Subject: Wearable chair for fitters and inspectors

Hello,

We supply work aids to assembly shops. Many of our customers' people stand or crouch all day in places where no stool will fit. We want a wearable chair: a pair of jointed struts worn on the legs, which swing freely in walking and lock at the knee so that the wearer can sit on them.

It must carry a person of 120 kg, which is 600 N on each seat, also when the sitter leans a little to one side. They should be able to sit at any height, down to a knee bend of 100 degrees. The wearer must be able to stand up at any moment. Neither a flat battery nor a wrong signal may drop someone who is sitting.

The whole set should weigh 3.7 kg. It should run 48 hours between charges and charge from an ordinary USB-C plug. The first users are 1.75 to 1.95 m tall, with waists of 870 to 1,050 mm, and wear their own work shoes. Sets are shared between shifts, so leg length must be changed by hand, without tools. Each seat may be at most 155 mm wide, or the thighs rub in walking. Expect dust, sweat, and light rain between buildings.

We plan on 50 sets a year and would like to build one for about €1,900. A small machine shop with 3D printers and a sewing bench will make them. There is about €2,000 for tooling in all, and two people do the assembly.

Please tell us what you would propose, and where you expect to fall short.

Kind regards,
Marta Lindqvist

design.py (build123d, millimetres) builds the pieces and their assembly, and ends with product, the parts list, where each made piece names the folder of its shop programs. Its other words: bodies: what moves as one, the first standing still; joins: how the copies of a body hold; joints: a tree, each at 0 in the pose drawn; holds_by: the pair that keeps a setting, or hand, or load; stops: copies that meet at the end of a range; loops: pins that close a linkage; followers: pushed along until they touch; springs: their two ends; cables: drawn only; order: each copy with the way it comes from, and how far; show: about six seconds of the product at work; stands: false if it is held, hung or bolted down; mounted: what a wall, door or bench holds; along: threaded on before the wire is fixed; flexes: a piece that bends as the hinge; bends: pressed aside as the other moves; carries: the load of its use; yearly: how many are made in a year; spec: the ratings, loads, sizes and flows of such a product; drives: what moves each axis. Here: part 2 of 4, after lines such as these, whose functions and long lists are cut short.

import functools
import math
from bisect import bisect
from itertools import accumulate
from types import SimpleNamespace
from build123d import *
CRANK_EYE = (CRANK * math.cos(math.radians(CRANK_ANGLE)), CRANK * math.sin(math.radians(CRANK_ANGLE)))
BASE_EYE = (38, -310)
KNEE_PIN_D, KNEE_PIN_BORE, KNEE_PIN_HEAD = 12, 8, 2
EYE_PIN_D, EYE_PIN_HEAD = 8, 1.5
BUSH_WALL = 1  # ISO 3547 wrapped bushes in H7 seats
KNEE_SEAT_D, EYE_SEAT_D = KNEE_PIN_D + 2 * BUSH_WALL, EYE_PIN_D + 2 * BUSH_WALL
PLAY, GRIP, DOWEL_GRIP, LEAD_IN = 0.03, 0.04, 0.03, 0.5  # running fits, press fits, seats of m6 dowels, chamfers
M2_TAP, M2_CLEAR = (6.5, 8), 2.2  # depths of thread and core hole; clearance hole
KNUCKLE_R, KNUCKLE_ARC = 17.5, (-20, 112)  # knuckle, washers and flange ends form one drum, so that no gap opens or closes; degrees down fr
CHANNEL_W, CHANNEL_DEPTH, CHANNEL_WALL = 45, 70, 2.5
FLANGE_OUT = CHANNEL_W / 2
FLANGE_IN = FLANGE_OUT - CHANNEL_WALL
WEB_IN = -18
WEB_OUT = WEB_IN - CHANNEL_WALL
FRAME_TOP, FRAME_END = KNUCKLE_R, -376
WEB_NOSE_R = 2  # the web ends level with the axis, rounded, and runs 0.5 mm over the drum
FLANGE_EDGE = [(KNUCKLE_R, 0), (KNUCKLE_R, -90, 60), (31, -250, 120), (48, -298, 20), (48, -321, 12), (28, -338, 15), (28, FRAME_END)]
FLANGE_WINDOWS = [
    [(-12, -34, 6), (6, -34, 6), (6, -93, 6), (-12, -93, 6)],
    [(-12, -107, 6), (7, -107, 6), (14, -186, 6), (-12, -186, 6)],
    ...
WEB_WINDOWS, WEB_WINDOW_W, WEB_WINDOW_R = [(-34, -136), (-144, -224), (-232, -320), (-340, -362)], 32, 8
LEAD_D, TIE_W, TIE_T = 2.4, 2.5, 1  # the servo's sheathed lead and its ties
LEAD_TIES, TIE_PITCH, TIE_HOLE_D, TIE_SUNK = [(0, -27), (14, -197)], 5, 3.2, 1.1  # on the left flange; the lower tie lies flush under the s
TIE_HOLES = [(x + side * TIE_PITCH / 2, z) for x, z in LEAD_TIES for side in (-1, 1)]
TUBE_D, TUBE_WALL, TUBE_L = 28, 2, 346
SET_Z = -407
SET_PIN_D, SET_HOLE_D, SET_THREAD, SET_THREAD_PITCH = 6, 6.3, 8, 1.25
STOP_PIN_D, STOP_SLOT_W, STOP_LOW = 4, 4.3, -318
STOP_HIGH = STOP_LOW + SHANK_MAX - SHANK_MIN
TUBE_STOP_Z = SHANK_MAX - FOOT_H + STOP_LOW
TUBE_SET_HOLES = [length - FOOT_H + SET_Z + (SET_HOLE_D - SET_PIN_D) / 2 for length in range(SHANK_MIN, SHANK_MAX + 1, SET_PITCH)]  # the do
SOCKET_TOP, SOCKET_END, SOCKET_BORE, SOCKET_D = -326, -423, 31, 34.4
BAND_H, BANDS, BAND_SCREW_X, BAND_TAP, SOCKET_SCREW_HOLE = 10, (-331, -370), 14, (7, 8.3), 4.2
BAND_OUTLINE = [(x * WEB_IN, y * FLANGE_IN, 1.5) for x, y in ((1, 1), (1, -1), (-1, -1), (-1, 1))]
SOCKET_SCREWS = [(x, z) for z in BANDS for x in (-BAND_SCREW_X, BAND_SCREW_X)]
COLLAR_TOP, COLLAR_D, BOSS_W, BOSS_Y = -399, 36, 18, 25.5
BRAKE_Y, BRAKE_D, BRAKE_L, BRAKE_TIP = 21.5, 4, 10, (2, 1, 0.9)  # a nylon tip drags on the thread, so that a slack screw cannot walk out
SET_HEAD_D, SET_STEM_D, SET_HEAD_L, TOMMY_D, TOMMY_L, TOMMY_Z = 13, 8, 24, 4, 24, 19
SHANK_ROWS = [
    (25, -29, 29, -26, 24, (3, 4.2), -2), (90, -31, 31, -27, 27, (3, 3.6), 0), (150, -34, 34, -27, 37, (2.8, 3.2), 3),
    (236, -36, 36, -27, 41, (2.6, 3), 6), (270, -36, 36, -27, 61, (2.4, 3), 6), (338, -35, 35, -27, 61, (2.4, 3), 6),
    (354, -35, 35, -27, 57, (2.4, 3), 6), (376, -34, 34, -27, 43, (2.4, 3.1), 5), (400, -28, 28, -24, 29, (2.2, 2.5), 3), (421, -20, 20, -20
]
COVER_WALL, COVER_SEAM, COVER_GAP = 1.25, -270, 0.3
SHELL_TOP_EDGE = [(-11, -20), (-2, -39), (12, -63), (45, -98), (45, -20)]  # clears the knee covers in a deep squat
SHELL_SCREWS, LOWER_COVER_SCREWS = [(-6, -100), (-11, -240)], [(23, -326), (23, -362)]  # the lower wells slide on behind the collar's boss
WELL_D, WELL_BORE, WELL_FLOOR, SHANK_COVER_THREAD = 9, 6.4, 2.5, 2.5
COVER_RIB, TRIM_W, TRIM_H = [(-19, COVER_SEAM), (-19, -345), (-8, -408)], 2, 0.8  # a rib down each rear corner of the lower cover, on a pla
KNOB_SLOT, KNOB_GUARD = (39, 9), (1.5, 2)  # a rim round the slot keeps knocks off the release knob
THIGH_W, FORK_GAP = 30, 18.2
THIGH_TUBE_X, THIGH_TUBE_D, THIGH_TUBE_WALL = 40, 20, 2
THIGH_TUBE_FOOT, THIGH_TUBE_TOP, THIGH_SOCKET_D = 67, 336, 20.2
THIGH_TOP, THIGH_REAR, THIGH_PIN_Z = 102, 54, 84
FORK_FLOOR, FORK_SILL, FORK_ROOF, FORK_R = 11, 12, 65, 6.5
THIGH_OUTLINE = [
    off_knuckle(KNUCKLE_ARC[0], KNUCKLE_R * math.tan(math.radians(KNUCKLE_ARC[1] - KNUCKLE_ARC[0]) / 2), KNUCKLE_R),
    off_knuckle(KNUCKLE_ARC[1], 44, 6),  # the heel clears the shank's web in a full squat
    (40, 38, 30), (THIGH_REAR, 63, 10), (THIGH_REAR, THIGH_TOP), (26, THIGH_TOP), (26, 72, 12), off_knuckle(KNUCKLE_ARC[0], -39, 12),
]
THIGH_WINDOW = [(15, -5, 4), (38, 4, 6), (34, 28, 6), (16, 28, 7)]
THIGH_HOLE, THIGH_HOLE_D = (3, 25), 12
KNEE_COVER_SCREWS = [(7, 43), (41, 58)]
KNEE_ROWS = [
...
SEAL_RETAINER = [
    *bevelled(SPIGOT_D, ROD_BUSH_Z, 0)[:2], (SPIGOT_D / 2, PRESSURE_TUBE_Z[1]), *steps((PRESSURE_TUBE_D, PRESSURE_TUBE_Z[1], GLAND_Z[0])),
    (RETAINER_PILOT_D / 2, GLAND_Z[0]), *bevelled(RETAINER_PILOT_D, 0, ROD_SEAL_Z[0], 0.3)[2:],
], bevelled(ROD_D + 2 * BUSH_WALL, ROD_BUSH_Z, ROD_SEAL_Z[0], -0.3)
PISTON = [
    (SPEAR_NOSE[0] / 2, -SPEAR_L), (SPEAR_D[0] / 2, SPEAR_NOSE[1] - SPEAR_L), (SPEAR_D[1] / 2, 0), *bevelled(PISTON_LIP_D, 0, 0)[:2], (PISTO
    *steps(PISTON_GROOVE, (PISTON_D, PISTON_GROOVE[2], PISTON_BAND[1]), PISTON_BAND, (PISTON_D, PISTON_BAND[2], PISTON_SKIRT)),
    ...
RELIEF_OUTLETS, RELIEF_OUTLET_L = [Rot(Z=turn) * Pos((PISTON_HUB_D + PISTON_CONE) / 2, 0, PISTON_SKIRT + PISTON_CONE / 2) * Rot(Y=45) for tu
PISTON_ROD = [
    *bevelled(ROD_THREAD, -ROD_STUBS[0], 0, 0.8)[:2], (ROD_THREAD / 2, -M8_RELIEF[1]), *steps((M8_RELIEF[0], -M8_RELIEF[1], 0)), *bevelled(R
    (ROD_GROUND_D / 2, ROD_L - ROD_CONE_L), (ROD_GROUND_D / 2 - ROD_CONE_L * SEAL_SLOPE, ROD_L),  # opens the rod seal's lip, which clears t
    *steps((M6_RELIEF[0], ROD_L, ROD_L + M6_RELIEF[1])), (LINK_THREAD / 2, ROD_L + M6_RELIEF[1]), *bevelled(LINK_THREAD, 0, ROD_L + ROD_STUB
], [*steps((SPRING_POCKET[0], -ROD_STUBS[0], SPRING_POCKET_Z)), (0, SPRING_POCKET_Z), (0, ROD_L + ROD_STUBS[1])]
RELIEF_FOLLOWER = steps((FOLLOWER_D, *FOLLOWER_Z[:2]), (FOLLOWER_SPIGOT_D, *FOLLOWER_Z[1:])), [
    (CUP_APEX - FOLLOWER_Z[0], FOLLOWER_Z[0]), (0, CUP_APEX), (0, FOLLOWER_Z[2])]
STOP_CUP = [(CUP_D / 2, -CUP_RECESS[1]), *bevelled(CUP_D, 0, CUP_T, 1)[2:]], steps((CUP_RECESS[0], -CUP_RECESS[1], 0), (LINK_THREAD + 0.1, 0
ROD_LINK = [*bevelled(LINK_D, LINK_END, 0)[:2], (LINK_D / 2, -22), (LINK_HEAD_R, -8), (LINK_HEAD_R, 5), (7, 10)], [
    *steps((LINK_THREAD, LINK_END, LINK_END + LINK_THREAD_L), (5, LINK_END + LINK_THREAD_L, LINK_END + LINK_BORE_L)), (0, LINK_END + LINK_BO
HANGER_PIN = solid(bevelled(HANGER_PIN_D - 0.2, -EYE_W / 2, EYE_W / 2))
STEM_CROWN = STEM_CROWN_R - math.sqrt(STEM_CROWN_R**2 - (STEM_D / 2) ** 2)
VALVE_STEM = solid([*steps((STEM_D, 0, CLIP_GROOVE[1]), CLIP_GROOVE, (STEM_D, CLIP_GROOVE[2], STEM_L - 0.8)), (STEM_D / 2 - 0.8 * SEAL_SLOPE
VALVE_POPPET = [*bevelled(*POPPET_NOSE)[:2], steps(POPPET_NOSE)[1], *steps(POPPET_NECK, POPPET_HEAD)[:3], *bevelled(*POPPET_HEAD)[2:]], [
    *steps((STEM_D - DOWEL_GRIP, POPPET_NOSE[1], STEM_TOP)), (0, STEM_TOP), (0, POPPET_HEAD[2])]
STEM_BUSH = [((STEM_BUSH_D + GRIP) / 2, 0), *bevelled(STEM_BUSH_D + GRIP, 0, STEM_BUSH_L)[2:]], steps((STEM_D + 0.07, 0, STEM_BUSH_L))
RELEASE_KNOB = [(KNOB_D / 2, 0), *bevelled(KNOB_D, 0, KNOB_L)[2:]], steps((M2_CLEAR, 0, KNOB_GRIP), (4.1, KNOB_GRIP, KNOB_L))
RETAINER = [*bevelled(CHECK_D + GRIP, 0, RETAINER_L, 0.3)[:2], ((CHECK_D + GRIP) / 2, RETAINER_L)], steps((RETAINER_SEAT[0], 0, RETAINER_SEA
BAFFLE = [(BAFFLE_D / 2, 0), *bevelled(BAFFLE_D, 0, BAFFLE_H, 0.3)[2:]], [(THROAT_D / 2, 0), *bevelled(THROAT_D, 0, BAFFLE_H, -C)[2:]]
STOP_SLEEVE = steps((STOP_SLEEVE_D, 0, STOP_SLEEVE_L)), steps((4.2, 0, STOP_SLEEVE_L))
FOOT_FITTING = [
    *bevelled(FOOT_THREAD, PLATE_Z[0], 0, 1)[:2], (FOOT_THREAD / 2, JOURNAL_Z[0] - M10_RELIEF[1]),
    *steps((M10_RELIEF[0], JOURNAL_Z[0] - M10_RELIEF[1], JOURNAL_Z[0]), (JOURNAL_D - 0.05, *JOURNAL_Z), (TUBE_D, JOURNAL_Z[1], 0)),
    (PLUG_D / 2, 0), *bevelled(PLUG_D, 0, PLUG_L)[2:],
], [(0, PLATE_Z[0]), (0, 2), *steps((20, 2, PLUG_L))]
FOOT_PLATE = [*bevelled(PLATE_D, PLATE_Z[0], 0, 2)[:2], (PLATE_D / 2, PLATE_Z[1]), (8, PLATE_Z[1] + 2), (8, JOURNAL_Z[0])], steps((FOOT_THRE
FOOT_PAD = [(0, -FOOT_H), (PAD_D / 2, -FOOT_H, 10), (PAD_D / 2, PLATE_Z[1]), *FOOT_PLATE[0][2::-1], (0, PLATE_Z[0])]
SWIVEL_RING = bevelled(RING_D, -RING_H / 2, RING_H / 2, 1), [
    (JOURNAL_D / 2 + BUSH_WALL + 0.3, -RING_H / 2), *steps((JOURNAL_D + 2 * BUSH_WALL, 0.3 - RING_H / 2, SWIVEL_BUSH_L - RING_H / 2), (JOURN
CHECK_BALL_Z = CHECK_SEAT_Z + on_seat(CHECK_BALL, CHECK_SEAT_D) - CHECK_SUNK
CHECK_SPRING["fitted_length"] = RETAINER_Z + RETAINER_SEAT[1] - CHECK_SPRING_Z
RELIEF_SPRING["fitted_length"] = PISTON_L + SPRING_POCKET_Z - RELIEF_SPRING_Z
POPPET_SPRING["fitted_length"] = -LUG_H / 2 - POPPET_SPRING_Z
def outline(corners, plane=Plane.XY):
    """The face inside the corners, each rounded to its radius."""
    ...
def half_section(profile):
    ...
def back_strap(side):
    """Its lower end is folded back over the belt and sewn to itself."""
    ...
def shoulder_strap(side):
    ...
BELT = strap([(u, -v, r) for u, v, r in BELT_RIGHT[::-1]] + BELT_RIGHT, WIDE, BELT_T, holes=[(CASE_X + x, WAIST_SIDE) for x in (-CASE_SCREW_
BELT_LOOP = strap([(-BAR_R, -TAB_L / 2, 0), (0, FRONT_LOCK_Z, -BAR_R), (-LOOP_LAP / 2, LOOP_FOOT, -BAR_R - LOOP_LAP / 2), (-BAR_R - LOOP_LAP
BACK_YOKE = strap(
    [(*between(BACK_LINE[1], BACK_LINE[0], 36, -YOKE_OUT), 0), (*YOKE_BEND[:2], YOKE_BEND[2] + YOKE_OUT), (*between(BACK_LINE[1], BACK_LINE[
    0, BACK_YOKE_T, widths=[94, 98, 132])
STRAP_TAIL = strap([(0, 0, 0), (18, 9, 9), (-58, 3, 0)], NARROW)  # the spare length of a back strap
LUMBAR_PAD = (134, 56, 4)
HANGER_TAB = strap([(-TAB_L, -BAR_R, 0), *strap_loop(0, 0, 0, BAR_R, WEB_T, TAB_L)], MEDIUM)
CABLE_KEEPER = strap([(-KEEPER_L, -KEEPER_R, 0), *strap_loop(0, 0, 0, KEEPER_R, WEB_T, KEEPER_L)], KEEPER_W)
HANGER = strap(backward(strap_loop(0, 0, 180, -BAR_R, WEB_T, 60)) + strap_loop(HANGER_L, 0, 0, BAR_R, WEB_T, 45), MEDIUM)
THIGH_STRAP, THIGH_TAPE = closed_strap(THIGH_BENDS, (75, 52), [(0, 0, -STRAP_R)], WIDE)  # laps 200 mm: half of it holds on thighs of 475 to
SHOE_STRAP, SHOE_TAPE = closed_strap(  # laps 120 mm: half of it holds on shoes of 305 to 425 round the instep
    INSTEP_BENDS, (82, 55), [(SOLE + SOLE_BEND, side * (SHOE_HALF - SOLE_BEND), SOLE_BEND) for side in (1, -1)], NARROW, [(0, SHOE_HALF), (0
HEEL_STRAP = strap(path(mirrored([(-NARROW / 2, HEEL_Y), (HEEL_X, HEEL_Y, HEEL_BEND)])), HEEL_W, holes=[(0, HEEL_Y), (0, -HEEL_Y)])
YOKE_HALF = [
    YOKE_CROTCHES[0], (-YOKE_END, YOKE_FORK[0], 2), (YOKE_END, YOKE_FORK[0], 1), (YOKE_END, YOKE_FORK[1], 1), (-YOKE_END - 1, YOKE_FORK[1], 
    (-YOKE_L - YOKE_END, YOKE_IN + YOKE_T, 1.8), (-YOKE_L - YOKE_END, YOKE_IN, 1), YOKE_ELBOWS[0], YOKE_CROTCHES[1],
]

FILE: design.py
YOKE_BEVEL_W = (TUBE_D / 2 + YOKE_H / 2 * math.sin(math.radians(YOKE_RISE))) / math.cos(math.radians(YOKE_RISE)) - YOKE_THROAT
YOKE_BEVEL_L, YOKE_BEVEL_R = 20, YOKE_BEVEL_W + 1  # it runs out in a cone at each end
YOKE_BEVEL_X, YOKE_BEVEL_H = YOKE_BEVEL_R - YOKE_BEVEL_W - YOKE_THROAT, YOKE_BEVEL_R / math.tan(math.radians(YOKE_RISE))
YOKE_OUTLINE = mirrored(YOKE_HALF)
SHOE_RIVET_GRIP = YOKE_T + 2 * (RIVET_WASHER_T + WEB_T) + 0.4  # set loose, so that the strap turns


# Sculpted covers


def section(x, y0, y1, z0, z1, n, mid, slope, side):
    """The outline across X at x: y0 to y1 wide at height mid, z0 to z1 high. n: 2 an ellipse, 3 full, 6 nearly square; (above, below) if they differ. Both halves lean in from mid by slope, the draft."""
    y, half, edges = (y0 + y1) / 2, (y1 - y0) / 2, []
    for high, power in zip((z1 - mid, z0 - mid), n if isinstance(n, tuple) else (n, n)):
        if abs(high) < 1e-6:
            edges.append(Edge.make_line((x, y1, mid), (x, y0, mid)))
            continue
        lean = min(slope * abs(high), 0.6 * half)
        turns = [k * math.pi / 400 for k in range(401)]
        rise = [abs(math.sin(t)) ** (2 / power) if 0 < k < 400 else 0 for k, t in enumerate(turns)]
        fine = [Vector(x, y + (half - lean * r) * math.copysign(abs(math.cos(t)) ** (2 / power), math.cos(t)), mid + high * r) for t, r in zip(turns, rise)]
        run = [0, *accumulate((b - a).length for a, b in zip(fine, fine[1:]))]
        spots = [(bisect(run, s := run[-1] * k / 12) - 1, s) for k in range(1, 12)]
        points = [fine[0], *(fine[i] + (fine[i + 1] - fine[i]) * ((s - run[i]) / (run[i + 1] - run[i])) for i, s in spots), fine[-1]]
        ways = [Vector(0, -lean, way * high).normalized() * (run[-1] / 12) for way in (1, -1)]
        edges.append(Edge.make_spline(points, ways, parameters=list(range(13)), scale=False))
    return Wire([edges[side < 0], Edge.make_line((x, y0, mid), (x, y1, mid))] if side else edges)


def rounded(s, depth, how):
    """Rows that close the end s over depth: a "dome", a barrel about "y" or "z" (which narrows at its tip, for draft), or "flat" with an edge of that radius."""
    x, y0, y1, z0, z1, n, mid = s
    y, out = (y0 + y1) / 2, []
    for f in (0.12, 0.2, 0.3, 0.4, 0.5, 0.6, 0.7, 0.8, 0.87, 0.93, 0.97, 0.99, 1):
        fy, fz = {"dome": (f, f), "y": (1, f), "z": (f, 1 - (1 - f) ** 4 * 1.3), "flat": (1, 1)}[how]
        edge = abs(depth) * (1 - f) * (how == "flat")
        out.append((x + depth * (1 - math.sqrt(1 - f * f)), y + (y0 - y) * fy + edge, y + (y1 - y) * fy - edge, mid + (z0 - mid) * fz + edge, mid + (z1 - mid) * fz - edge, n, mid))
    return out


def even(rows):
    """Rows at even steps, on curves that pass through the given ones and never overshoot them: a loft through uneven sections bulges."""
    flat = [(*r[:5], *(r[5] if isinstance(r[5], tuple) else (r[5], r[5])), r[6]) for r in rows]
    steps = [math.hypot(b[0] - a[0], max(abs(v - u) for u, v in zip(a[1:5], b[1:5]))) for a, b in zip(flat, flat[1:])]
    rates = [[(v - u) / h for u, v in zip(a, b)] for a, b, h in zip(flat, flat[1:], steps)]
    slopes = [rates[0], *([2 * p * q / (p + q) if p * q > 0 else 0 for p, q in zip(a, b)] for a, b in zip(rates, rates[1:])), rates[-1]]
    out, count = [], min(max(round(sum(steps) / 15), 20), 40)
    for i in range(count):
        s, k = i * sum(steps) / (count - 1), 0
        while k < len(steps) - 1 and s > steps[k]:
            s, k = s - steps[k], k + 1
        t, h = s / steps[k], steps[k]
        r = [(1 + 2 * t) * (1 - t) ** 2 * a + t * (1 - t) ** 2 * h * p + t * t * (3 - 2 * t) * b + t * t * (t - 1) * h * q for a, b, p, q in zip(flat[k], flat[k + 1], slopes[k], slopes[k + 1])]
        out.append((*r[:5], (r[5], r[6]), r[7]))
    return out


def laid(rows, wall, start, end, past):
    rows = [(*r[:5], r[5] if len(r) > 5 else 2.5, r[6] if len(r) > 6 else (r[3] + r[4]) / 2) for r in rows]
    if wall:
        slope = lambda k, i: (rows[min(k + 1, len(rows) - 1)][i] - rows[max(k - 1, 0)][i]) / (rows[min(k + 1, len(rows) - 1)][0] - rows[max(k - 1, 0)][0])
        rows = [(r[0], *(r[i] + wall * math.hypot(1, slope(k, i)) * (1 if i % 2 else -1) for i in range(1, 5)), *r[5:]) for k, r in enumerate(rows)]
    for way, how in ((1, start), (-1, end)):
        first, rest = (rows[0], rows[1:]) if way > 0 else (rows[-1], rows[-2::-1])
        first = (first[0] + way * (wall if how else -past * bool(wall)), *first[1:])
        rows = ((rounded(first, way * max(how[0] - wall, 1), how[1]) if how else [first]) + rest)[::way]
    return even(rows)


def body(rows, wall=0.0, start=None, end=None, side=0, past=1.0, draft=1.5, at=Plane.XY):
    """A smooth solid along X through rows (x, y0, y1, z0, z1, n, mid); n and mid may be left off; mid = z0 (a flat bottom) is for solid bodies with square or dome ends only.
    start, end: (depth, "dome", "y", "z" or "flat") closes that end inside the first or last x, round or with an edge radius, and the next row lies further in than depth; None cuts it square and leaves it open.
    With wall: the room inside, which runs past an open end. side: 1 or -1 gives only what lies above or below mid; a room then reaches 1 past it, so that a half shell is the one less the other. at: where X, Y and Z lie."""
    rows = [(*r[:6], r[6] - side * bool(wall)) for r in laid(rows, wall, start, end, past)]
    near = [(rows[max(k - 1, 0)], rows[min(k + 1, len(rows) - 1)]) for k in range(len(rows))]
    steep = [min(math.hypot(1, max(abs(b[1] - a[1]), abs(b[2] - a[2])) / (b[0] - a[0])), 4) for a, b in near]
    return Solid.make_loft([at * section(*r, math.tan(math.radians(draft)) * s, side) for r, s in zip(rows, steep)])


DOWN_SHANK = Plane((0, 0, 0), x_dir=(0, 0, -1), z_dir=(1, 0, 0))
UP_THIGH = Plane((0, 0, 0), x_dir=(0, 0, 1), z_dir=(-1, 0, 0))


@functools.cache
def shank_skin(wall=0.0):
    return body(SHANK_ROWS, wall, draft=0, at=DOWN_SHANK)


@functools.cache
def knee_skin(wall=0.0):
    return body(KNEE_ROWS, wall, draft=0, at=UP_THIGH, **KNEE_ENDS)


# Places on a piece: each has its z pointing out of the face

SIDES = (-1, 1)
UP, DOWN = (Align.CENTER, Align.CENTER, Align.MIN), (Align.CENTER, Align.CENTER, Align.MAX)


def on_side(spots, y, sides=SIDES):
    return [Pos(x, side * y, z) * Rot(X=-90 * side) for side in sides for x, z in spots]


def on_rear(x, heights):
    return [Pos(x, 0, z) * Rot(Y=90) for z in heights]


def on_front(x, heights):
    return [Pos(x, 0, z) * Rot(Y=-90) for z in heights]


def on_seat_back(radius, heights):
    """The seat screws' places, pointing toward the wearer's thigh."""
    return [Pos(THIGH_CENTRE, 0, z) * Rot(Z=side * SEAT_SCREW_ANGLE) * Pos(radius, 0) * Rot(Y=-90) for side in SIDES for z in heights]


SEAT_OFFSET = Vector(SEAT_FLOOR_X - SEAT_FLOOR_R - THIGH_CENTRE, 0).rotate(Axis.Z, SEAT_SCREW_ANGLE)
SEAT_SCREWS = on_seat_back(SEAT_OFFSET.X + math.sqrt(SEAT_FLOOR_R**2 - SEAT_OFFSET.Y**2) + 0.1, BEARERS)  # their heads lie just under the floor


def trim_rib(line):
    """The outline of a narrow rib along a steep line."""
    return [(u - TRIM_W / 2, v) for u, v in line] + [(u + TRIM_W / 2, v) for u, v in line[::-1]]


def turned(profile):
    with BuildPart() as piece:
        revolve(half_section(profile), Axis.Z)
    return piece.part


def rolled(radius, thick, angle, heights):
    """A sheet rolled to an outside radius, its middle toward +x."""
    with BuildPart() as sheet:
        with BuildSketch(Plane.XZ.rotated((0, 0, -angle / 2))):
            with Locations((radius, heights[0])):
                Rectangle(thick, heights[1] - heights[0], align=(Align.MAX, Align.MIN))
        revolve(axis=Axis.Z, revolution_arc=angle)
    return sheet.part


def webbing(laid_strap):
    with BuildPart() as band:
        for run in laid_strap.runs:
            across = run.ahead.rotate(Axis.Z, 90)
            ends = [Face.make_rect(laid_strap.thick, width, Plane(p + Vector(0, 0, shift), across, run.ahead)) for p, shift, width in zip(run.ends, run.shifts, run.widths)]
            loft(ends, ruled=True)
            if run.turn:
                revolve(ends[1], Axis(run.centre, (0, 0, run.turn)), abs(run.turn))
        for u, v in laid_strap.holes:
            with Locations(Pos(u, v) * Rot(X=90)):
                Cylinder(RIVET_HOLE / 2, 2 * laid_strap.thick, mode=Mode.SUBTRACT)
    return band.part


# Shank


def flange_outline():
    with BuildSketch(Plane.XZ) as flange:
        add(outline([(WEB_OUT, FRAME_END), *FLANGE_EDGE[::-1], (WEB_OUT, 0, WEB_NOSE_R)]))
        Circle(KNUCKLE_R)
    return flange.sketch


def make_shank_frame():
    with BuildPart() as frame:
        extrude(flange_outline(), FLANGE_OUT, both=True)
        with Locations((WEB_IN, 0, FRAME_TOP)):
            Box(CHANNEL_DEPTH, 2 * FLANGE_IN, FRAME_TOP - FRAME_END, align=(Align.MIN, Align.CENTER, Align.MAX), mode=Mode.SUBTRACT)
        for window in FLANGE_WINDOWS:
            extrude(outline(window, Plane.XZ), FLANGE_OUT, both=True, mode=Mode.SUBTRACT)
        with BuildSketch(Plane.XZ):
            Circle(KNEE_PIN_D / 2)
            with Locations(BASE_EYE):
                Circle(EYE_PIN_D / 2)
            with Locations((0, (STOP_LOW + STOP_HIGH) / 2)):
                SlotOverall(STOP_HIGH - STOP_LOW + STOP_SLOT_W, STOP_SLOT_W, rotation=90)
            with Locations(SOCKET_SCREWS):
                Circle(SOCKET_SCREW_HOLE / 2)
            with Locations(SHELL_SCREWS + LOWER_COVER_SCREWS):
                Circle(SHANK_COVER_THREAD / 2)  # M2.5
        extrude(amount=FLANGE_OUT, both=True, mode=Mode.SUBTRACT)
        with BuildSketch(Plane.YZ.offset(WEB_OUT)):
            for top, bottom in WEB_WINDOWS:
                with Locations((0, (top + bottom) / 2)):
                    RectangleRounded(WEB_WINDOW_W, top - bottom, WEB_WINDOW_R)
        extrude(amount=CHANNEL_WALL, mode=Mode.SUBTRACT)
        with Locations(on_side(TIE_HOLES, FLANGE_OUT, [-1])):
            Hole(TIE_HOLE_D / 2, CHANNEL_WALL)
        with BuildSketch(Plane.XZ.offset(FLANGE_OUT)):
            with Locations(LEAD_TIES[1]):
                SlotCenterToCenter(TIE_PITCH, STOP_SLOT_W)
        extrude(amount=-TIE_SUNK, mode=Mode.SUBTRACT)
    return frame.part


def collar_outline():
    with BuildSketch() as collar:
        Circle(COLLAR_D / 2)
        Rectangle(BOSS_W, BOSS_Y, align=(Align.CENTER, Align.MIN))
        fillet(collar.vertices().filter_by_position(Axis.Y, 1, BOSS_Y - 1), 6.5)
    return collar.sketch


def make_tube_socket():
    with BuildPart() as socket:
        with Locations((0, 0, SOCKET_END)):
            Cylinder(SOCKET_D / 2, SOCKET_TOP - SOCKET_END, align=UP)
        for z in BANDS:
            extrude(outline(BAND_OUTLINE, Plane.XY.offset(z)), BAND_H / 2, both=True)
        extrude(Pos(Z=SOCKET_END) * collar_outline(), COLLAR_TOP - SOCKET_END)
        revolve(half_section(solid(SOCKET_INSIDE)), Axis.Z, mode=Mode.SUBTRACT)
        with Locations(on_side(SOCKET_SCREWS, FLANGE_IN)):
            CounterBoreHole(3.3 / 2, 4 / 2, *BAND_TAP)  # M4
        with Locations(on_side([(0, SET_Z)], BOSS_Y, [1])):
            Hole(SET_THREAD / 2, BOSS_Y)
        with Locations((0, BRAKE_Y, SOCKET_END)):
            Hole(BRAKE_D / 2, SET_Z - SOCKET_END)  # M4
    return socket.part


def make_guide_sleeve():
    return turned(GUIDE_SLEEVE)


def make_setting_screw():
    with BuildPart() as screw:
        revolve(half_section(SETTING_SCREW), Axis.Z)
        with Locations(on_side([(0, TOMMY_Z)], 0, [1])):
            Hole((TOMMY_D - DOWEL_GRIP) / 2)
    return screw.part


@functools.cache
def shank_housing():
    """Shell and lower cover in one, with a well for each screw."""
    with BuildPart() as wells:
        with Locations(on_side(SHELL_SCREWS + LOWER_COVER_SCREWS, FLANGE_OUT)):
            Cylinder(WELL_D / 2, 20, align=UP)
        add(shank_skin(COVER_WALL / 2), mode=Mode.INTERSECT)
    with BuildPart() as housing:
        add(shank_skin())
        add(shank_skin(COVER_WALL), mode=Mode.SUBTRACT)
        add(wells.part)
        with Locations(on_side(SHELL_SCREWS + LOWER_COVER_SCREWS, FLANGE_OUT + WELL_FLOOR)):
            Cylinder(WELL_BORE / 2, 20, align=UP, mode=Mode.SUBTRACT)
            Hole(2.9 / 2, WELL_FLOOR)
    return housing.part


def make_shank_shell():
    with BuildPart() as shell:
        add(shank_housing())
        split(bisect_by=Plane.XY.offset(COVER_SEAM + COVER_GAP), keep=Keep.TOP)
        Box(100, CHANNEL_W + 2 * COVER_GAP, -COVER_SEAM, align=(Align.MIN, Align.CENTER, Align.MAX), mode=Mode.SUBTRACT)  # the open back
        extrude(outline(SHELL_TOP_EDGE, Plane.XZ), 50, both=True, mode=Mode.SUBTRACT)
    return shell.part


def make_lower_cover():
    knob = Plane.YZ.shift_origin((0, 0, BASE_EYE[1] + KNOB_Z))
    with BuildPart() as ribs:
        for side in SIDES:
            corner = Plane.YZ.rotated((0, 0, side * 45))
            extrude(outline(trim_rib([(side * u, z) for u, z in COVER_RIB]), corner), CHANNEL_DEPTH, dir=corner.z_dir)
        add(shank_skin(-TRIM_H), mode=Mode.INTERSECT)
        add(shank_skin(COVER_WALL / 2), mode=Mode.SUBTRACT)
    with BuildPart() as guard:
        with BuildSketch(knob):
            SlotOverall(*(size + 2 * KNOB_GUARD[0] for size in KNOB_SLOT))
        extrude(amount=CHANNEL_DEPTH)
        add(shank_skin(-KNOB_GUARD[1]), mode=Mode.INTERSECT)
        add(shank_skin(COVER_WALL / 2), mode=Mode.SUBTRACT)
    with BuildPart() as cover:
        add(shank_housing())
        split(bisect_by=Plane.XY.offset(COVER_SEAM), keep=Keep.BOTTOM)
        add([ribs.part, guard.part])
        with BuildSketch(knob):
            SlotOverall(*KNOB_SLOT)
        extrude(amount=CHANNEL_DEPTH, mode=Mode.SUBTRACT)
        with BuildSketch(Plane.XZ):  # notches for the collar's boss, which points outward on either leg
            with Locations((0, COLLAR_TOP + 3)):
                RectangleRounded(BOSS_W + 7, 40, 4, align=(Align.CENTER, Align.MAX))
        extrude(amount=50, both=True, mode=Mode.SUBTRACT)
    return cover.part


def make_lower_tube():
    with BuildPart() as tube:
        with BuildSketch():
            Circle(TUBE_D / 2)
            Circle(TUBE_D / 2 - TUBE_WALL, mode=Mode.SUBTRACT)
        extrude(amount=TUBE_L)
        with Locations(on_side([(0, z) for z in TUBE_SET_HOLES], TUBE_D / 2, [1])):
            Hole(SET_HOLE_D / 2, 3 * TUBE_WALL)
        for z, d in ((PLUG_PIN_Z, STOP_PIN_D), (TUBE_STOP_Z, STOP_PIN_D - DOWEL_GRIP)):
            with Locations(on_side([(0, z)], 0, [1])):
                Hole(d / 2)
    return tube.part


def make_lower_tube_cap():
    return turned(LOWER_TUBE_CAP)


# Knee


def make_knee_pin():
    return turned(KNEE_PIN)


def make_crank_pin():
    return turned(CRANK_PIN)


def make_base_pin():
    return turned(BASE_PIN)


def make_thrust_washer():
    return turned(THRUST_WASHER)


def make_magnet_holder():
    return turned(MAGNET_HOLDER)


def make_knee_bumper():
    with BuildPart() as bumper:
        Cylinder(PISTON_HUB_D / 2, BUMPER_T, align=UP)
        Hole(BUMPER_BORE / 2)
    return bumper.part


def make_knee_board():
    with BuildPart() as board:
        with BuildSketch():
            with Locations((0, sum(KNEE_BOARD_Z) / 2)):
                RectangleRounded(KNEE_BOARD_W, KNEE_BOARD_Z[1] - KNEE_BOARD_Z[0], 3)
            with Locations(KNEE_BOARD_HOLES):
                Circle(2.2 / 2, mode=Mode.SUBTRACT)
        extrude(amount=KNEE_BOARD_T)
    return board.part


# Thigh


def make_thigh_frame():
    with BuildPart() as frame:
        extrude(outline(THIGH_OUTLINE, Plane.XZ), THIGH_W / 2, both=True)
        extrude(outline(THIGH_WINDOW, Plane.XZ), THIGH_W / 2, both=True, mode=Mode.SUBTRACT)
        with BuildSketch(Plane.YZ.offset(FORK_FLOOR)):  # the fork that the rod link swings in
            with Locations((0, FORK_ROOF)):
                RectangleRounded(FORK_GAP, 2 * FORK_ROOF, FORK_R, align=(Align.CENTER, Align.MAX))
        extrude(amount=THIGH_REAR, mode=Mode.SUBTRACT)
        with BuildSketch(Plane.YZ.offset(FORK_FLOOR)):
            with Locations((0, FORK_ROOF)):
                RectangleRounded(FORK_GAP, FORK_ROOF - FORK_SILL, FORK_R, align=(Align.CENTER, Align.MAX))
        extrude(amount=-THIGH_REAR, mode=Mode.SUBTRACT)
        for spot, d in (((0, 0), KNEE_SEAT_D), (CRANK_EYE, EYE_PIN_D)):
            with Locations(on_side([spot], THIGH_W / 2)):
                CounterSinkHole(d / 2, d / 2 + C, THIGH_W, 90)
        for spots, d in (([THIGH_HOLE], THIGH_HOLE_D), ([(THIGH_TUBE_X, THIGH_PIN_Z)], STOP_PIN_D), (KNEE_COVER_SCREWS, 3)):
            with Locations(on_side(spots, 0, [1])):
                Hole(d / 2)
        with Locations((THIGH_TUBE_X, 0, THIGH_TOP)):
            CounterSinkHole(THIGH_SOCKET_D / 2, THIGH_SOCKET_D / 2 + C, THIGH_TOP - THIGH_TUBE_FOOT, 90)
    return frame.part


@functools.cache
def knee_cover():
    """What both covers share, as it lies on the left."""
    with BuildPart() as wells:
        extrude(outline(KNEE_RIB, Plane.XZ.offset(THIGH_W / 2)), 20, dir=(0, -1, 0))
        extrude(outline(SHANK_SWEEP, Plane.XZ), KNEE_RIM_Y + COVER_GAP, both=True, mode=Mode.SUBTRACT)
        with Locations(on_side(KNEE_COVER_SCREWS, THIGH_W / 2, [-1])):
            Cylinder(WELL_D / 2, 20, align=UP)
        extrude(outline(KNEE_APRON + [(x + KNEE_WALL, z) for x, z in KNEE_APRON[::-1]], Plane.XZ.offset(KNEE_SEAM)), 40, dir=(0, -1, 0))
        add(knee_skin(KNEE_WALL / 2), mode=Mode.INTERSECT)
    with BuildPart() as trim:
        extrude(outline(trim_rib(KNEE_TRIM), Plane.XZ), 40, dir=(0, -1, 0))
        add(Pos(Y=-TRIM_H) * knee_skin(), mode=Mode.INTERSECT)
        add(knee_skin(KNEE_WALL / 2), mode=Mode.SUBTRACT)
    with BuildPart() as cover:
        add(knee_skin())
        with Locations((0, -KNEE_SEAM, 0)):
            Box(300, 50, 300, align=(Align.CENTER, Align.MAX, Align.CENTER), mode=Mode.INTERSECT)
        add(knee_skin(KNEE_WALL), mode=Mode.SUBTRACT)
        extrude(outline(SHANK_SWEEP, Plane.XZ), KNEE_RIM_Y, both=True, mode=Mode.SUBTRACT)
        with Locations((25, 0, 0)):  # the thigh frame's back stays bare
            Box(50, THIGH_W + 2 * COVER_GAP, 300, align=(Align.MIN, Align.CENTER, Align.CENTER), mode=Mode.SUBTRACT)
        add([wells.part, trim.part])
        with Locations(on_side(KNEE_COVER_SCREWS, THIGH_W / 2 + WELL_FLOOR, [-1])):
            Cylinder(WELL_BORE / 2, 20, align=UP, mode=Mode.SUBTRACT)
            Hole(3.4 / 2, WELL_FLOOR)
    return cover.part

def make_left_knee_cover():
    length, mouth = LEAD_CLIP_Z[1] - LEAD_CLIP_Z[0], on_side([(0, sum(LEAD_CLIP_Z) / 2)], LEAD_CLIP_Y - LEAD_D, [-1])
    with BuildPart() as clip:
        with Locations(mouth):
            Box(LEAD_CLIP_W, length, 10, align=UP)
            Box(LEAD_D - 0.4, length, LEAD_D, align=UP, mode=Mode.SUBTRACT)
        with Locations((0, -LEAD_CLIP_Y, LEAD_CLIP_Z[1])):
            Hole(LEAD_D / 2, length)
        add(knee_skin(KNEE_WALL / 2), mode=Mode.INTERSECT)
    with BuildPart() as cover:
        add(knee_cover())
        extrude(outline(LEAD_SWEEP, Plane.XZ), LEAD_RIM_Y, both=True, mode=Mode.SUBTRACT)
        add(clip.part)
    return cover.part


def make_right_knee_cover():
    board_back = KNEE_BOARD_Y + KNEE_BOARD_T
    with BuildPart() as posts:
        with Locations(on_side(KNEE_BOARD_HOLES, board_back, [1])):
            Cylinder(3.5, 10, align=UP)
        add(knee_skin(KNEE_WALL / 2), mode=Mode.INTERSECT)
    with BuildPart() as cover:
        mirror(knee_cover(), Plane.XZ)
        add(posts.part)
        with Locations(on_side(KNEE_BOARD_HOLES, board_back, [1])):
            Cylinder(INSERT_D / 2, INSERT_L + 0.6, align=UP, mode=Mode.SUBTRACT)
        with BuildSketch(Plane.XY.offset(THIGH_TOP)):  # the leg cable is laid in from the seam
            with Locations((LEG_CABLE_X, 0)):
                SlotCenterToCenter(2 * LEG_CABLE_Y, LEG_CABLE_D + 0.5, rotation=90)
        extrude(amount=-5, mode=Mode.SUBTRACT)
    return cover.part


def make_thigh_tube():
    with BuildPart() as tube:
        with BuildSketch(Plane.XY.offset(THIGH_TUBE_FOOT)):
            Circle(THIGH_TUBE_D / 2)
            Circle(THIGH_TUBE_D / 2 - THIGH_TUBE_WALL, mode=Mode.SUBTRACT)
        extrude(amount=THIGH_TUBE_TOP - THIGH_TUBE_FOOT)
        for z, d in ((THIGH_PIN_Z, STOP_PIN_D), (BUTTON_Z, BUTTON_HOLE_D)):
            with Locations(on_side([(0, z)], 0, [1])):
                Hole(d / 2)
        with Locations(on_rear(THIGH_TUBE_D / 2, [GUIDE_STOP_Z])):
            Hole(4 / 2, THIGH_TUBE_D)  # M4 through both walls
    return tube.part


def make_tube_cap():
    return turned(TUBE_CAP)


def make_seat_carrier():
    with BuildPart() as carrier:
        with BuildSketch(Plane.XY.offset(THIGH_TOP)):
            with Locations((CARRIER_FRONT, 0)):
                RectangleRounded(CARRIER_REAR - CARRIER_FRONT, CARRIER_W, CARRIER_R, align=(Align.MIN, Align.CENTER))
        extrude(amount=CARRIER_TOP - THIGH_TOP)
        extrude(outline(ARM_EDGE, Plane.XZ), ARM_W / 2, both=True)
        with Locations(Pos(THIGH_TUBE_X, 0, THIGH_TOP) * Rot(X=180)):
            CounterSinkHole(CARRIER_BORE / 2, CARRIER_BORE / 2 + C, CARRIER_TOP - THIGH_TOP, 90)
        with Locations(on_side([(THIGH_TUBE_X, z) for z in CARRIER_SET_HOLES], CARRIER_W / 2)):
            CounterSinkHole(CARRIER_HOLE_D / 2, CARRIER_HOLE_D / 2 + C, CARRIER_W / 2, 90)
        with Locations(on_side(ARM_HOLES, 0, [1])):
            Hole(ARM_HOLE_D / 2)
        with Locations(on_front(ARM_FRONT, BEARERS)):
            Hole(4 / 2, CARRIER_FRONT - ARM_FRONT)  # M4
        with Locations(on_rear(CARRIER_REAR, GUIDE_SCREWS)):
            Hole(3 / 2, 8)  # M3
    return carrier.part


def make_slide_guide():
    with BuildPart() as guide:
        with BuildSketch():
            with Locations((sum(GUIDE_Z) / 2, 0)):
                SlotOverall(GUIDE_Z[1] - GUIDE_Z[0], GUIDE_W)
            with Locations((GUIDE_STOP_Z - THIGH_TRAVEL / 2, 0)):
                SlotCenterToCenter(THIGH_TRAVEL, GUIDE_SLOT_W, mode=Mode.SUBTRACT)
            with Locations([(z, 0) for z in GUIDE_SCREWS]):
                Circle(3.4 / 2, mode=Mode.SUBTRACT)
        extrude(amount=GUIDE_T)
    return guide.part


def make_stop_sleeve():
    return turned(STOP_SLEEVE)


def bearer_outline():
    with BuildSketch() as plan:
        add(outline(mirrored(BEARER_HALF)[::-1]))
        with Locations(Pos(THIGH_CENTRE, 0) * Rot(Z=180)):
            Circle(SEAT_R, mode=Mode.SUBTRACT)
    return plan.sketch


def make_seat_bearer():
    with BuildPart() as bearer:
        extrude(bearer_outline(), BEARER_T / 2, both=True)
        with Locations(on_rear(ARM_FRONT, [0])):
            Box(BEARER_T, BEARER_NOTCH, ARM_W, align=UP, mode=Mode.SUBTRACT)
        with Locations(on_front(SEAT_BACK, [0])):
            CounterBoreHole(BEARER_HOLE / 2, BEARER_SPOT[0] / 2, BEARER_SPOT[1])
        with Locations(on_seat_back(SEAT_R, [0])):
            Hole(4 / 2)  # M4
    return bearer.part


def make_seat_shell():
    eye_x, eye_z = HANGER_EYE
    with BuildSketch(Plane.XY.offset(THIGH_TOP)) as hollow:
        with Locations(Pos(SEAT_FLOOR_X - SEAT_FLOOR_R, 0) * Rot(Z=180)):
            Circle(SEAT_FLOOR_R)
    with BuildPart() as seat:
        with Locations((THIGH_CENTRE, 0, THIGH_TOP)):
            Cylinder(SEAT_R, 200, align=UP, rotation=(0, 0, 180))
        extrude(outline(SEAT_HALF_OUTLINE + [(-y, z, r) for y, z, r in SEAT_HALF_OUTLINE[::-1]], Plane.YZ), SEAT_R, both=True, mode=Mode.INTERSECT)
        extrude(outline(SPINE_OUTLINE, Plane.XZ), SPINE_W / 2, both=True)
        extrude(outline(trim_rib(SPINE_RIB), Plane.XZ), SPINE_W / 2 + TRIM_H, both=True)
        for side in SIDES:
            for plan, top in ((GUSSET, GUSSET_Z[1]), (GUSSET_FOOT, THIGH_STRAP_Z - TUNNEL_H / 2)):
                extrude(outline([(x, side * y) for x, y in plan], Plane.XY.offset(GUSSET_Z[0])), top - GUSSET_Z[0], dir=(0, 0, 1))
        fork = [(SPINE_W / 2 - 1, eye_z - 30), (EYE_W / 2, eye_z - 15), (EYE_W / 2, eye_z), (EYE_GAP / 2, eye_z), (EYE_GAP / 2, eye_z - 9, 2)]
        extrude(outline(fork + [(-y, *rest) for y, *rest in fork[::-1]], Plane.YZ.offset(eye_x)), EYE_R, both=True)
        with Locations(on_side([HANGER_EYE], EYE_GAP / 2)):
            Cylinder(EYE_R, (EYE_W - EYE_GAP) / 2, align=UP)
            Hole(HANGER_PIN_D / 2, EYE_W)
        extrude(outline(SPINE_ROOM, Plane.XZ), SPINE_W / 2 - SPINE_WALL, both=True, mode=Mode.SUBTRACT)
        with Locations((ARM_FRONT, 0, SEAT_RIB_Z[0])):  # the rib that bears on the carrier's arm
            Box(ARM_FRONT - SEAT_BACK + 1, SEAT_RIB_W, SEAT_RIB_Z[1] - SEAT_RIB_Z[0], align=(Align.MAX, Align.CENTER, Align.MIN))
        with Locations(on_front(ARM_FRONT, [SEAT_RIB_Z[0] + 3.5])):
            Cylinder(5.5, ARM_FRONT - SEAT_BACK + 1, align=UP)
        extrude(hollow.sketch, 200, mode=Mode.SUBTRACT)
        with BuildSketch(Plane.XY.offset(THIGH_STRAP_Z)):  # the thigh strap's tunnel
            with Locations(Pos(THIGH_CENTRE, 0) * Rot(Z=180)):
                Circle(SEAT_R + WEB_T + 1)
                with Locations([(-SEAT_R, side * (TUNNEL_W / 2 + 20)) for side in SIDES]):
                    Rectangle(40, 40)
                Circle(SEAT_R, mode=Mode.SUBTRACT)
        extrude(amount=TUNNEL_H / 2, both=True, mode=Mode.SUBTRACT)
        with BuildSketch(*[Plane.XY.offset(z) for z in BEARERS]):  # the bearers slide in along the shell's back
            with Locations(Pos(THIGH_CENTRE, 0) * Rot(Z=180)):
                Circle(BEARER_SLOT_R)
                Circle(SEAT_R, mode=Mode.SUBTRACT)
        extrude(amount=BEARER_T / 2 + 0.2, both=True, mode=Mode.SUBTRACT)
        with Locations(on_front(SEAT_BACK, BEARERS)):
            Hole(BEARER_SPOT[0] / 2, SEAT_FLOOR_T + 1)
        with Locations(SEAT_SCREWS):
            CounterSinkHole(4.5 / 2, 9 / 2, SEAT_FLOOR_T, 90)  # ISO 10642 M4
    return seat.part


def make_hanger_pin():
    return turned(HANGER_PIN)


def seat_lining(radius, thick):
    """A rolled sheet whose upper corners follow the seat's edge."""
    turn, height = CUSHION_CORNER
    with BuildPart() as lining:
        add(rolled(radius, thick, CUSHION_ANGLE, CUSHION_Z))
        for side in SIDES:
            start = Plane.XY.offset(CUSHION_Z[1] - 1.5 * height).rotated((0, 0, side * (CUSHION_ANGLE + turn) / 2))
            waste = outline([(radius / 2, 0), (1.5 * radius, 0), (radius, side * radius)], start).face()
            add(Solid.extrude_linear_with_rotation(waste, start.origin, (0, 0, 2 * height), -2 * side * turn), mode=Mode.SUBTRACT)
    return lining.part


def make_seat_cushion():
    return seat_lining(SEAT_FLOOR_R, CUSHION_T)


def make_cushion_cover():
    return seat_lining(SEAT_FLOOR_R - CUSHION_T, CLOTH_T)


# Lock cylinder


def check_slot(width):
    with BuildSketch() as slot:
        with Locations((CHECK_X, 0)):
            SlotOverall(CHECK_SLOT_L, width, rotation=90)
    return slot.sketch


def make_valve_body():
    with BuildPart() as valve:
        revolve(half_section(solid(VALVE_BODY_TOP)), Axis.Z)
        extrude(outline(LUG_OUTLINE), LUG_H / 2, both=True)
        with Locations(on_side([(0, 0)], LUG_Y)):
            CounterSinkHole(EYE_SEAT_D / 2, EYE_SEAT_D / 2 + C, LUG_Y, 90)
        with Locations(on_rear(GALLERY_END, [GALLERY_Z]) + on_front(-GALLERY_END, [GALLERY_Z])):  # from the port and the check ball to the reservoir
            Cylinder(GALLERY_D / 2, BARREL_D / 2, align=UP, mode=Mode.SUBTRACT)
        with Locations((0, 0, FLOOR_Z)):
            Hole(SPEAR_WELL[0] / 2, SPEAR_WELL[1])
            with Locations(BAFFLE_SCREWS):
                CounterBoreHole(1.6 / 2, 2 / 2, *M2_TAP)
        with Locations((PORT_X, 0, FLOOR_Z)):
            CounterSinkHole(PORT_D / 2, PORT_MOUTH_D / 2, FLOOR_Z - PORT_END, 90)
        with Locations((CHECK_X, 0, FLOOR_Z)):
            CounterBoreHole(CHECK_SEAT_D / 2, CHECK_D / 2, FLOOR_Z - CHECK_SEAT_Z, FLOOR_Z - GALLERY_Z)
        with Locations((CHECK_X, 0, CHECK_BALL_Z)):
            Sphere(CHECK_BALL / 2, mode=Mode.SUBTRACT)
        extrude(Pos(Z=FLOOR_Z) * check_slot(CHECK_SLOT_W), -CHECK_SLOT_DEPTH, mode=Mode.SUBTRACT)
        with Locations(Pos(PORT_X, 0, -LUG_H / 2) * Rot(X=180)):
            CounterBoreHole(STEM_SEAL_D / 2, STEM_BUSH_D / 2, STEM_BUSH_L, STEM_BUSH_L + STEM_SEAL_L)
            Hole(STEM_CLEAR_D / 2, GALLERY_Z + LUG_H / 2)
        with Locations([Pos(CAM_X + x, y, -LUG_H / 2) * Rot(X=180) for x, y in BRACKET_SCREWS]):
            CounterBoreHole(1.6 / 2, 2 / 2, *M2_TAP)
    return valve.part


def baffle_pocket():
    with BuildSketch() as pocket:
        with Locations((BAFFLE_POCKET_X + BORE / 2, 0)):
            SlotCenterToCenter(BORE, BAFFLE_POCKET_W)
    return pocket.sketch


def make_baffle():
    with BuildPart() as baffle:
        revolve(half_section(BAFFLE), Axis.Z)
        extrude(baffle_pocket(), BAFFLE_POCKET_H, mode=Mode.SUBTRACT)  # leads from the throat to the poppet
        extrude(check_slot(BAFFLE_SLOT_W), BAFFLE_H, mode=Mode.SUBTRACT)
        with Locations([(x, y, BAFFLE_H) for x, y in BAFFLE_SCREWS]):
            CounterBoreHole(M2_CLEAR / 2, BAFFLE_SPOT[0] / 2, BAFFLE_SPOT[1])
    return baffle.part


def make_valve_poppet():
    return turned(VALVE_POPPET)


def make_valve_stem():
    with BuildPart() as stem:
        revolve(half_section(VALVE_STEM), Axis.Z)
        with BuildSketch(Plane.XZ):  # the crown that rides on the cam
            with BuildLine():
                crown = TangentArc((0, 0), (STEM_D / 2, STEM_CROWN), tangent=(1, 0))
                Polyline(crown @ 1, (STEM_D, STEM_CROWN), (STEM_D, -1), (0, -1), crown @ 0)
            make_face()
        revolve(axis=Axis.Z, mode=Mode.SUBTRACT)
    return stem.part


def make_stem_bush():
    return turned(STEM_BUSH)


def spline_socket():
    with BuildSketch() as socket:
        Circle(SPLINE_D / 2 + PLAY)
        with PolarLocations(SPLINE_D / 2, SPLINE_TEETH):
            Rectangle(2 * SPLINE_TOOTH[0], SPLINE_TOOTH[1], mode=Mode.SUBTRACT)
    return socket.sketch


def make_valve_cam():
    track = [(RAMP_L / 2, CAM_T), (-CAM_R, CAM_T), (-CAM_R, CAM_LOW), (-RAMP_L / 2, CAM_LOW)]
    with BuildPart() as cam:
        extrude(outline(mirrored(CAM_HALF)), CAM_T, dir=(0, 0, 1))
        extrude(outline(track, Plane.YZ.offset(CAM_TRACK[0])), CAM_TRACK[1] - CAM_TRACK[0], dir=(1, 0, 0), mode=Mode.SUBTRACT)
        extrude(spline_socket(), CAM_T, mode=Mode.SUBTRACT)
        with Locations((0, 0, CAM_T)):
            Hole(CAM_POCKET_D / 2, CAM_RISE)
        with Locations(on_rear(CAM_ARM, [CAM_T / 2])):
            CounterBoreHole(1.6 / 2, 2 / 2, *M2_TAP)
    return cam.part


def make_release_knob():
    return turned(RELEASE_KNOB)


def make_servo_bracket():
    with BuildPart() as bracket:
        extrude(outline(mirrored(BRACKET_HALF), Plane.XY.offset(BRACKET_Z[0])), BRACKET_Z[1] - BRACKET_Z[0], dir=(0, 0, 1))
        with Locations((BRACKET_GAP[0], 0, CAM_Z)):  # the deck that the cam slides on
            Box(BARREL_D, BARREL_D, LUG_H, align=(Align.MIN, Align.CENTER, Align.MIN), mode=Mode.SUBTRACT)
        with Locations((BRACKET_GAP[0], 0, CAM_Z - DECK_T)):
            Box(BRACKET_GAP[1] - BRACKET_GAP[0], BARREL_D, LUG_H, align=(Align.MIN, Align.CENTER, Align.MAX), mode=Mode.SUBTRACT)
        for x, d in SERVO_BOSSES:
            with Locations((x, 0, CAM_Z)):
                Hole(d / 2 + 0.2, DECK_T)
        with Locations(BRACKET_SCREWS):
            Hole(M2_CLEAR / 2, -SERVO_Z)
        with Locations([Pos(x, 0, BRACKET_Z[0]) * Rot(X=180) for x in SERVO_HOLES]):
            CounterBoreHole(1.6 / 2, 2 / 2, M2_TAP[0], SERVO_HOLE_L)
    return bracket.part


def make_check_retainer():
    return turned(RETAINER)


def coil(spring):
    """The room that a coil spring takes as fitted."""
    return turned((steps((spring["outer"], 0, spring["fitted_length"])), steps((spring["outer"] - 2 * spring["wire"], 0, spring["fitted_length"]))))


def make_check_spring():
    return coil(CHECK_SPRING)


def make_relief_spring():
    return coil(RELIEF_SPRING)


def make_poppet_spring():
    return coil(POPPET_SPRING)


def make_relief_follower():
    return turned(RELIEF_FOLLOWER)


def make_pressure_tube():
    with BuildPart() as tube:
        revolve(half_section(PRESSURE_TUBE), Axis.Z)
        with Locations(on_side([(0, RETURN_HOLE_Z)], 0, [1]) + on_rear(0, [RETURN_HOLE_Z])):
            Hole(RETURN_HOLE_D / 2)
    return tube.part


def make_reservoir_tube():
    return turned(RESERVOIR_TUBE)


def make_reservoir_sleeve():
    return rolled(PRESSURE_TUBE_D / 2 + FOAM_T, FOAM_T, FOAM_ANGLE, FOAM_Z)


def make_gland():
    with BuildPart() as gland:
        revolve(half_section(GLAND), Axis.Z)
        with Locations([(0, side * SPANNER_R, GLAND_FLANGE_TOP) for side in SIDES]):
            Hole(SPANNER_HOLE[0] / 2, SPANNER_HOLE[1])  # for a pin spanner
        with Locations((FILL_X, 0, GLAND_FLANGE_TOP)):  # opens into the top of the reservoir
            Hole(FILL_CORE / 2, GLAND_FLANGE_TOP - PRESSURE_TUBE_Z[1])
            Hole(FILL_THREAD / 2, FILL_THREAD_L)
    return gland.part


def make_seal_retainer():
    return turned(SEAL_RETAINER)


def make_piston():
    with BuildPart() as piston:
        revolve(half_section(PISTON), Axis.Z)
        with Locations(on_side([(0, RELIEF_INLET_Z)], 0, [1])):
            Hole(RELIEF_INLET_D / 2)
        with Locations(RELIEF_OUTLETS):
            Hole(RELIEF_HOLE_D / 2, RELIEF_OUTLET_L)
    return piston.part


def make_piston_rod():
    return turned(PISTON_ROD)


def make_stop_cup():
    return turned(STOP_CUP)


def make_rod_link():
    with BuildPart() as link:
        revolve(half_section(ROD_LINK), Axis.Z)
        Box(3 * LINK_HEAD_R, LINK_W, 3 * LINK_L, mode=Mode.INTERSECT)
        with Locations(on_side([(0, 0)], LINK_W / 2)):
            CounterSinkHole(EYE_SEAT_D / 2, EYE_SEAT_D / 2 + C, LINK_W, 90)
    return link.part


# Foot and shoe link


def make_foot_fitting():
    with BuildPart() as fitting:
        revolve(half_section(FOOT_FITTING), Axis.Z)
        with Locations(on_side([(0, PLUG_PIN_Z)], 0, [1])):
            Hole(STOP_PIN_D / 2)
        with Locations([(side * SWIVEL_PIN_R, 0, SWIVEL_HOLE_Z) for side in SIDES]):
            Cylinder((SWIVEL_PIN_D - DOWEL_GRIP) / 2, SWIVEL_HOLE_Z - JOURNAL_Z[1], align=DOWN, mode=Mode.SUBTRACT)
    return fitting.part


def make_foot_plate():
    return turned(FOOT_PLATE)


def make_foot_pad():
    with BuildPart() as pad:
        revolve(outline(FOOT_PAD, Plane.XZ), Axis.Z)
    return pad.part


def swivel_slot(turn):
    with BuildSketch(Plane.XY.offset(RING_H / 2)) as slot:
        with BuildLine(mode=Mode.PRIVATE):
            middle = CenterArc((0, 0), SWIVEL_PIN_R, turn - SWIVEL_RANGE, 2 * SWIVEL_RANGE)
        SlotArc(middle, SWIVEL_SLOT[0])
    return slot.sketch


def make_swivel_ring():
    with BuildPart() as ring:
        revolve(half_section(SWIVEL_RING), Axis.Z)
        Box(2 * RING_D, 2 * RING_FLAT, 2 * RING_H, mode=Mode.INTERSECT)
        with Locations(on_side([(0, 0)], 0, [1])):
            Hole(4 / 2)  # M4
        for turn in (0, 180):
            extrude(swivel_slot(turn), SWIVEL_SLOT[1], dir=(0, 0, -1), mode=Mode.SUBTRACT)
    return ring.part


def make_shoe_yoke():
    with BuildPart() as bevel:
        extrude(outline([(-YOKE_BEVEL_R, 0), (0, -YOKE_BEVEL_H), (0, 0)], Plane.XZ), YOKE_BEVEL_L / 2, both=True)
        with Locations([(0, side * YOKE_BEVEL_L / 2) for side in SIDES]):
            Cone(0, YOKE_BEVEL_R, YOKE_BEVEL_H, align=DOWN)
    with BuildPart() as yoke:
        extrude(outline(YOKE_OUTLINE), YOKE_H / 2, both=True)
        with Locations([Rot(X=turn) * Pos(YOKE_BEVEL_X, 0, YOKE_H / 2) for turn in (0, 180)]):
            add(bevel.part, mode=Mode.SUBTRACT)
        for x, d in ((0, YOKE_PIVOT_D), (-YOKE_L, RIVET_HOLE)):
            with Locations(on_side([(x, 0)], 0, [1])):
                Hole(d / 2)
    return yoke.part


# Harness


def make_waist_belt():
    return webbing(BELT)


def make_lumbar_pad():
    with BuildPart() as pad:
        with BuildSketch():
            RectangleRounded(*LUMBAR_PAD[:2], 8)
        extrude(amount=LUMBAR_PAD[2])
    return pad.part


def make_back_yoke():
    return webbing(BACK_YOKE)


def make_left_back_strap():
    return webbing(back_strap(-1))


def make_right_back_strap():
    return webbing(back_strap(1))


def make_strap_tail():
    return webbing(STRAP_TAIL)


def make_left_shoulder_strap():
    return webbing(shoulder_strap(-1))


def make_right_shoulder_strap():
    return webbing(shoulder_strap(1))


def make_hanger_tab():
    return webbing(HANGER_TAB)


def make_belt_loop():
    return webbing(BELT_LOOP)


def make_cable_keeper():
    return webbing(CABLE_KEEPER)


def make_hanger_strap():
    return webbing(HANGER)


def make_thigh_strap():
    return webbing(THIGH_STRAP)


def make_shoe_strap():
    return webbing(SHOE_STRAP)

def make_heel_strap():
    return webbing(HEEL_STRAP)


# Control unit


def case_plan(inset=0):
    with BuildSketch() as plan:
        RectangleRounded(CASE_L - 2 * inset, CASE_W - 2 * inset, CASE_R - inset)
    return plan.sketch


def make_control_case():
    with BuildPart() as case:
        extrude(case_plan(), CASE_H)
        extrude(Pos(Z=CASE_WALL) * case_plan(CASE_WALL), CASE_H, mode=Mode.SUBTRACT)
        with Locations([(x, y, CONTROL_BOARD_Z) for x, y in CASE_POSTS]):
            Cylinder(3.5, CONTROL_BOARD_Z, align=DOWN)
            Hole(2.3 / 2, 9)
        with Locations([(side * CASE_SCREW_X, 0) for side in SIDES]):
            Cylinder(CASE_BOSS[0] / 2, CASE_BOSS[1], align=UP)
            Hole(CASE_INSERT[1] / 2, CASE_BOSS[1] - CASE_WALL)
        with BuildSketch(Plane.XZ.offset(CASE_W / 2)):
            with Locations([(x, CASE_H) for x in LEG_PLUG_X]):  # notches for the necks of the leg cables' sockets
                SlotCenterToCenter(2 * (CASE_H - LEG_PLUG_Z), LEG_CABLE_D + 0.3, rotation=90)
            with Locations((0, USB_Z)):
                RectangleRounded(*USB_WINDOW)
            for spot, d in (((FLAP_STUD_X, USB_Z), FLAP_STUD_D), (DRAIN, DRAIN_D)):
                with Locations(spot):
                    Circle(d / 2)
        extrude(amount=-2, mode=Mode.SUBTRACT)
    return case.part


def make_case_lid():
    inset = CASE_WALL + 0.2
    with BuildPart() as lid:
        extrude(case_plan(), LID_T)
        chamfer(lid.edges().group_by(Axis.Z)[-1], C)
        extrude(case_plan(inset), -LID_LIP[1])  # the lip backs the gasket and closes the notches over the sockets' collars
        extrude(case_plan(inset + LID_LIP[0]), -LID_LIP[1], mode=Mode.SUBTRACT)
        with Locations(CASE_POSTS):
            Cylinder(3.3, LID_Z - BOARD_TOP, align=DOWN)
            Hole(3.2 / 2)
        with Locations(STATE_LAMP, SOUNDER):
            Hole(2.5 / 2)
        with Locations([(*button, LID_T) for button in (POWER_BUTTON, RELEASE_BUTTON)]):
            CounterSinkHole(BUTTON_WELL[0] / 2, BUTTON_WELL[1] / 2, LID_T, 90)
    return lid.part


def make_lid_gasket():
    with BuildPart() as gasket:
        extrude(case_plan(), GASKET_T)
        extrude(case_plan(CASE_WALL + 0.1), GASKET_T, mode=Mode.SUBTRACT)
    return gasket.part


def make_lid_membrane():
    return make_slab(*MEMBRANE)


def make_cell_shield():
    return make_slab(*CELL[:2], SHIELD_T)


def make_control_board():
    with BuildPart() as board:
        with BuildSketch():
            RectangleRounded(*CONTROL_BOARD[:2], 3)
            with Locations(CASE_POSTS):
                Circle(3.2 / 2, mode=Mode.SUBTRACT)
        extrude(amount=CONTROL_BOARD[2])
    return board.part


# Bought parts


def make_screw(d, length, head_d, head_h, key, kind="button"):
    tip = [(0, -length), (0.38 * d, -length), (d / 2, 0.12 * d - length)]
    head = [(d / 2, (d - head_d) / 2)] if kind == "countersunk" else [(d / 2, 0), (head_d / 2, 0)]
    with BuildPart() as screw:
        revolve(outline([*tip, *head, (head_d / 2, head_h), (0, head_h)], Plane.XZ), Axis.Z)
        if kind == "button":
            with BuildSketch(Plane.XZ):
                with BuildLine():
                    dome = RadiusArc((0.65 * key, head_h), (head_d / 2, 0.2 * head_h), 0.6 * head_d)
                    Polyline(dome @ 1, (head_d, head_h), dome @ 0)
                make_face()
            revolve(axis=Axis.Z, mode=Mode.SUBTRACT)
        with BuildSketch(Plane.XY.offset(head_h)):
            RegularPolygon(key / 2, 6, major_radius=False)
        extrude(amount=-0.4 * d, mode=Mode.SUBTRACT)
    return screw.part


def make_shoulder_screw(length):
    with BuildPart() as screw:
        revolve(half_section(solid(steps((4, -8, -2), (3, -2, 0), (5, 0, length), (9, length, length + 4)))), Axis.Z)
        with BuildSketch(Plane.XY.offset(length + 4)):
            RegularPolygon(2.5 / 2, 6, major_radius=False)
        extrude(amount=-2, mode=Mode.SUBTRACT)
    return screw.part


def make_ring(bore, d, length):
    return turned((steps((d, 0, length)), steps((bore, 0, length))))


def make_insert(bore, d, length):
    return turned((steps((d, -length, 0)), steps((bore, -length, 0))))


def make_brake_screw():
    tip_d, out, sunk = BRAKE_TIP
    with BuildPart() as screw:
        revolve(half_section((bevelled(BRAKE_D, out, BRAKE_L, 0.4), [*steps((tip_d, out, out + sunk)), (0, out + sunk), (0, BRAKE_L)])), Axis.Z)
        with BuildSketch(Plane.XY.offset(BRAKE_L)):
            RegularPolygon(2 / 2, 6, major_radius=False)
        extrude(amount=-2.5, mode=Mode.SUBTRACT)
    return screw.part


def make_leg_socket():
    """z counts outward from the case's wall."""
    floor, inside = COUPLER_L - COUPLER_NOSE[1], -CASE_WALL - 0.1
    with BuildPart() as socket:
        revolve(half_section((steps((LEG_CABLE_D, inside, 0), (COUPLER_D, 0, COUPLER_L)), [(0, inside), (0, floor), *steps((COUPLER_NOSE[0], floor, COUPLER_L))])), Axis.Z)
        with Locations((0, 0, inside)):
            Box(*COUPLER_COLLAR, align=DOWN)
    return socket.part


def make_usb_flap():
    """z counts outward from the case's wall."""
    with BuildPart() as flap:
        with BuildSketch():
            with Locations((FLAP_STUD_X / 4, 0)):
                RectangleRounded(*FLAP[:3])
        extrude(amount=FLAP[3])
        with BuildSketch():
            RectangleRounded(*(size + 0.7 for size in USB_WINDOW))
            with Locations((FLAP_STUD_X, 0)):
                Circle(FLAP_STUD_D / 2)
        extrude(amount=-CASE_WALL)
        with Locations((FLAP_STUD_X, 0, -CASE_WALL)):
            Cone(FLAP_STUD_D / 2 - 0.3, FLAP_STUD_D / 2 + 0.3, 1, align=DOWN)
    return flap.part


def make_leg_plug():
    return turned(solid([*steps((COUPLER_NOSE[0], -COUPLER_NOSE[1], 0), (COUPLER_D, 0, COUPLER_L - 6)), (LEG_CABLE_D / 2 + 0.7, COUPLER_L)]))


def make_flanged_bush(bore, length, flange):
    return turned((steps((bore + 2 * BUSH_WALL, BUSH_WALL - length, 0), (flange, 0, BUSH_WALL)), steps((bore, BUSH_WALL - length, BUSH_WALL))))


def make_dowel(d, length):
    return turned(solid(bevelled(d, 0, length, 0.1 * d)))
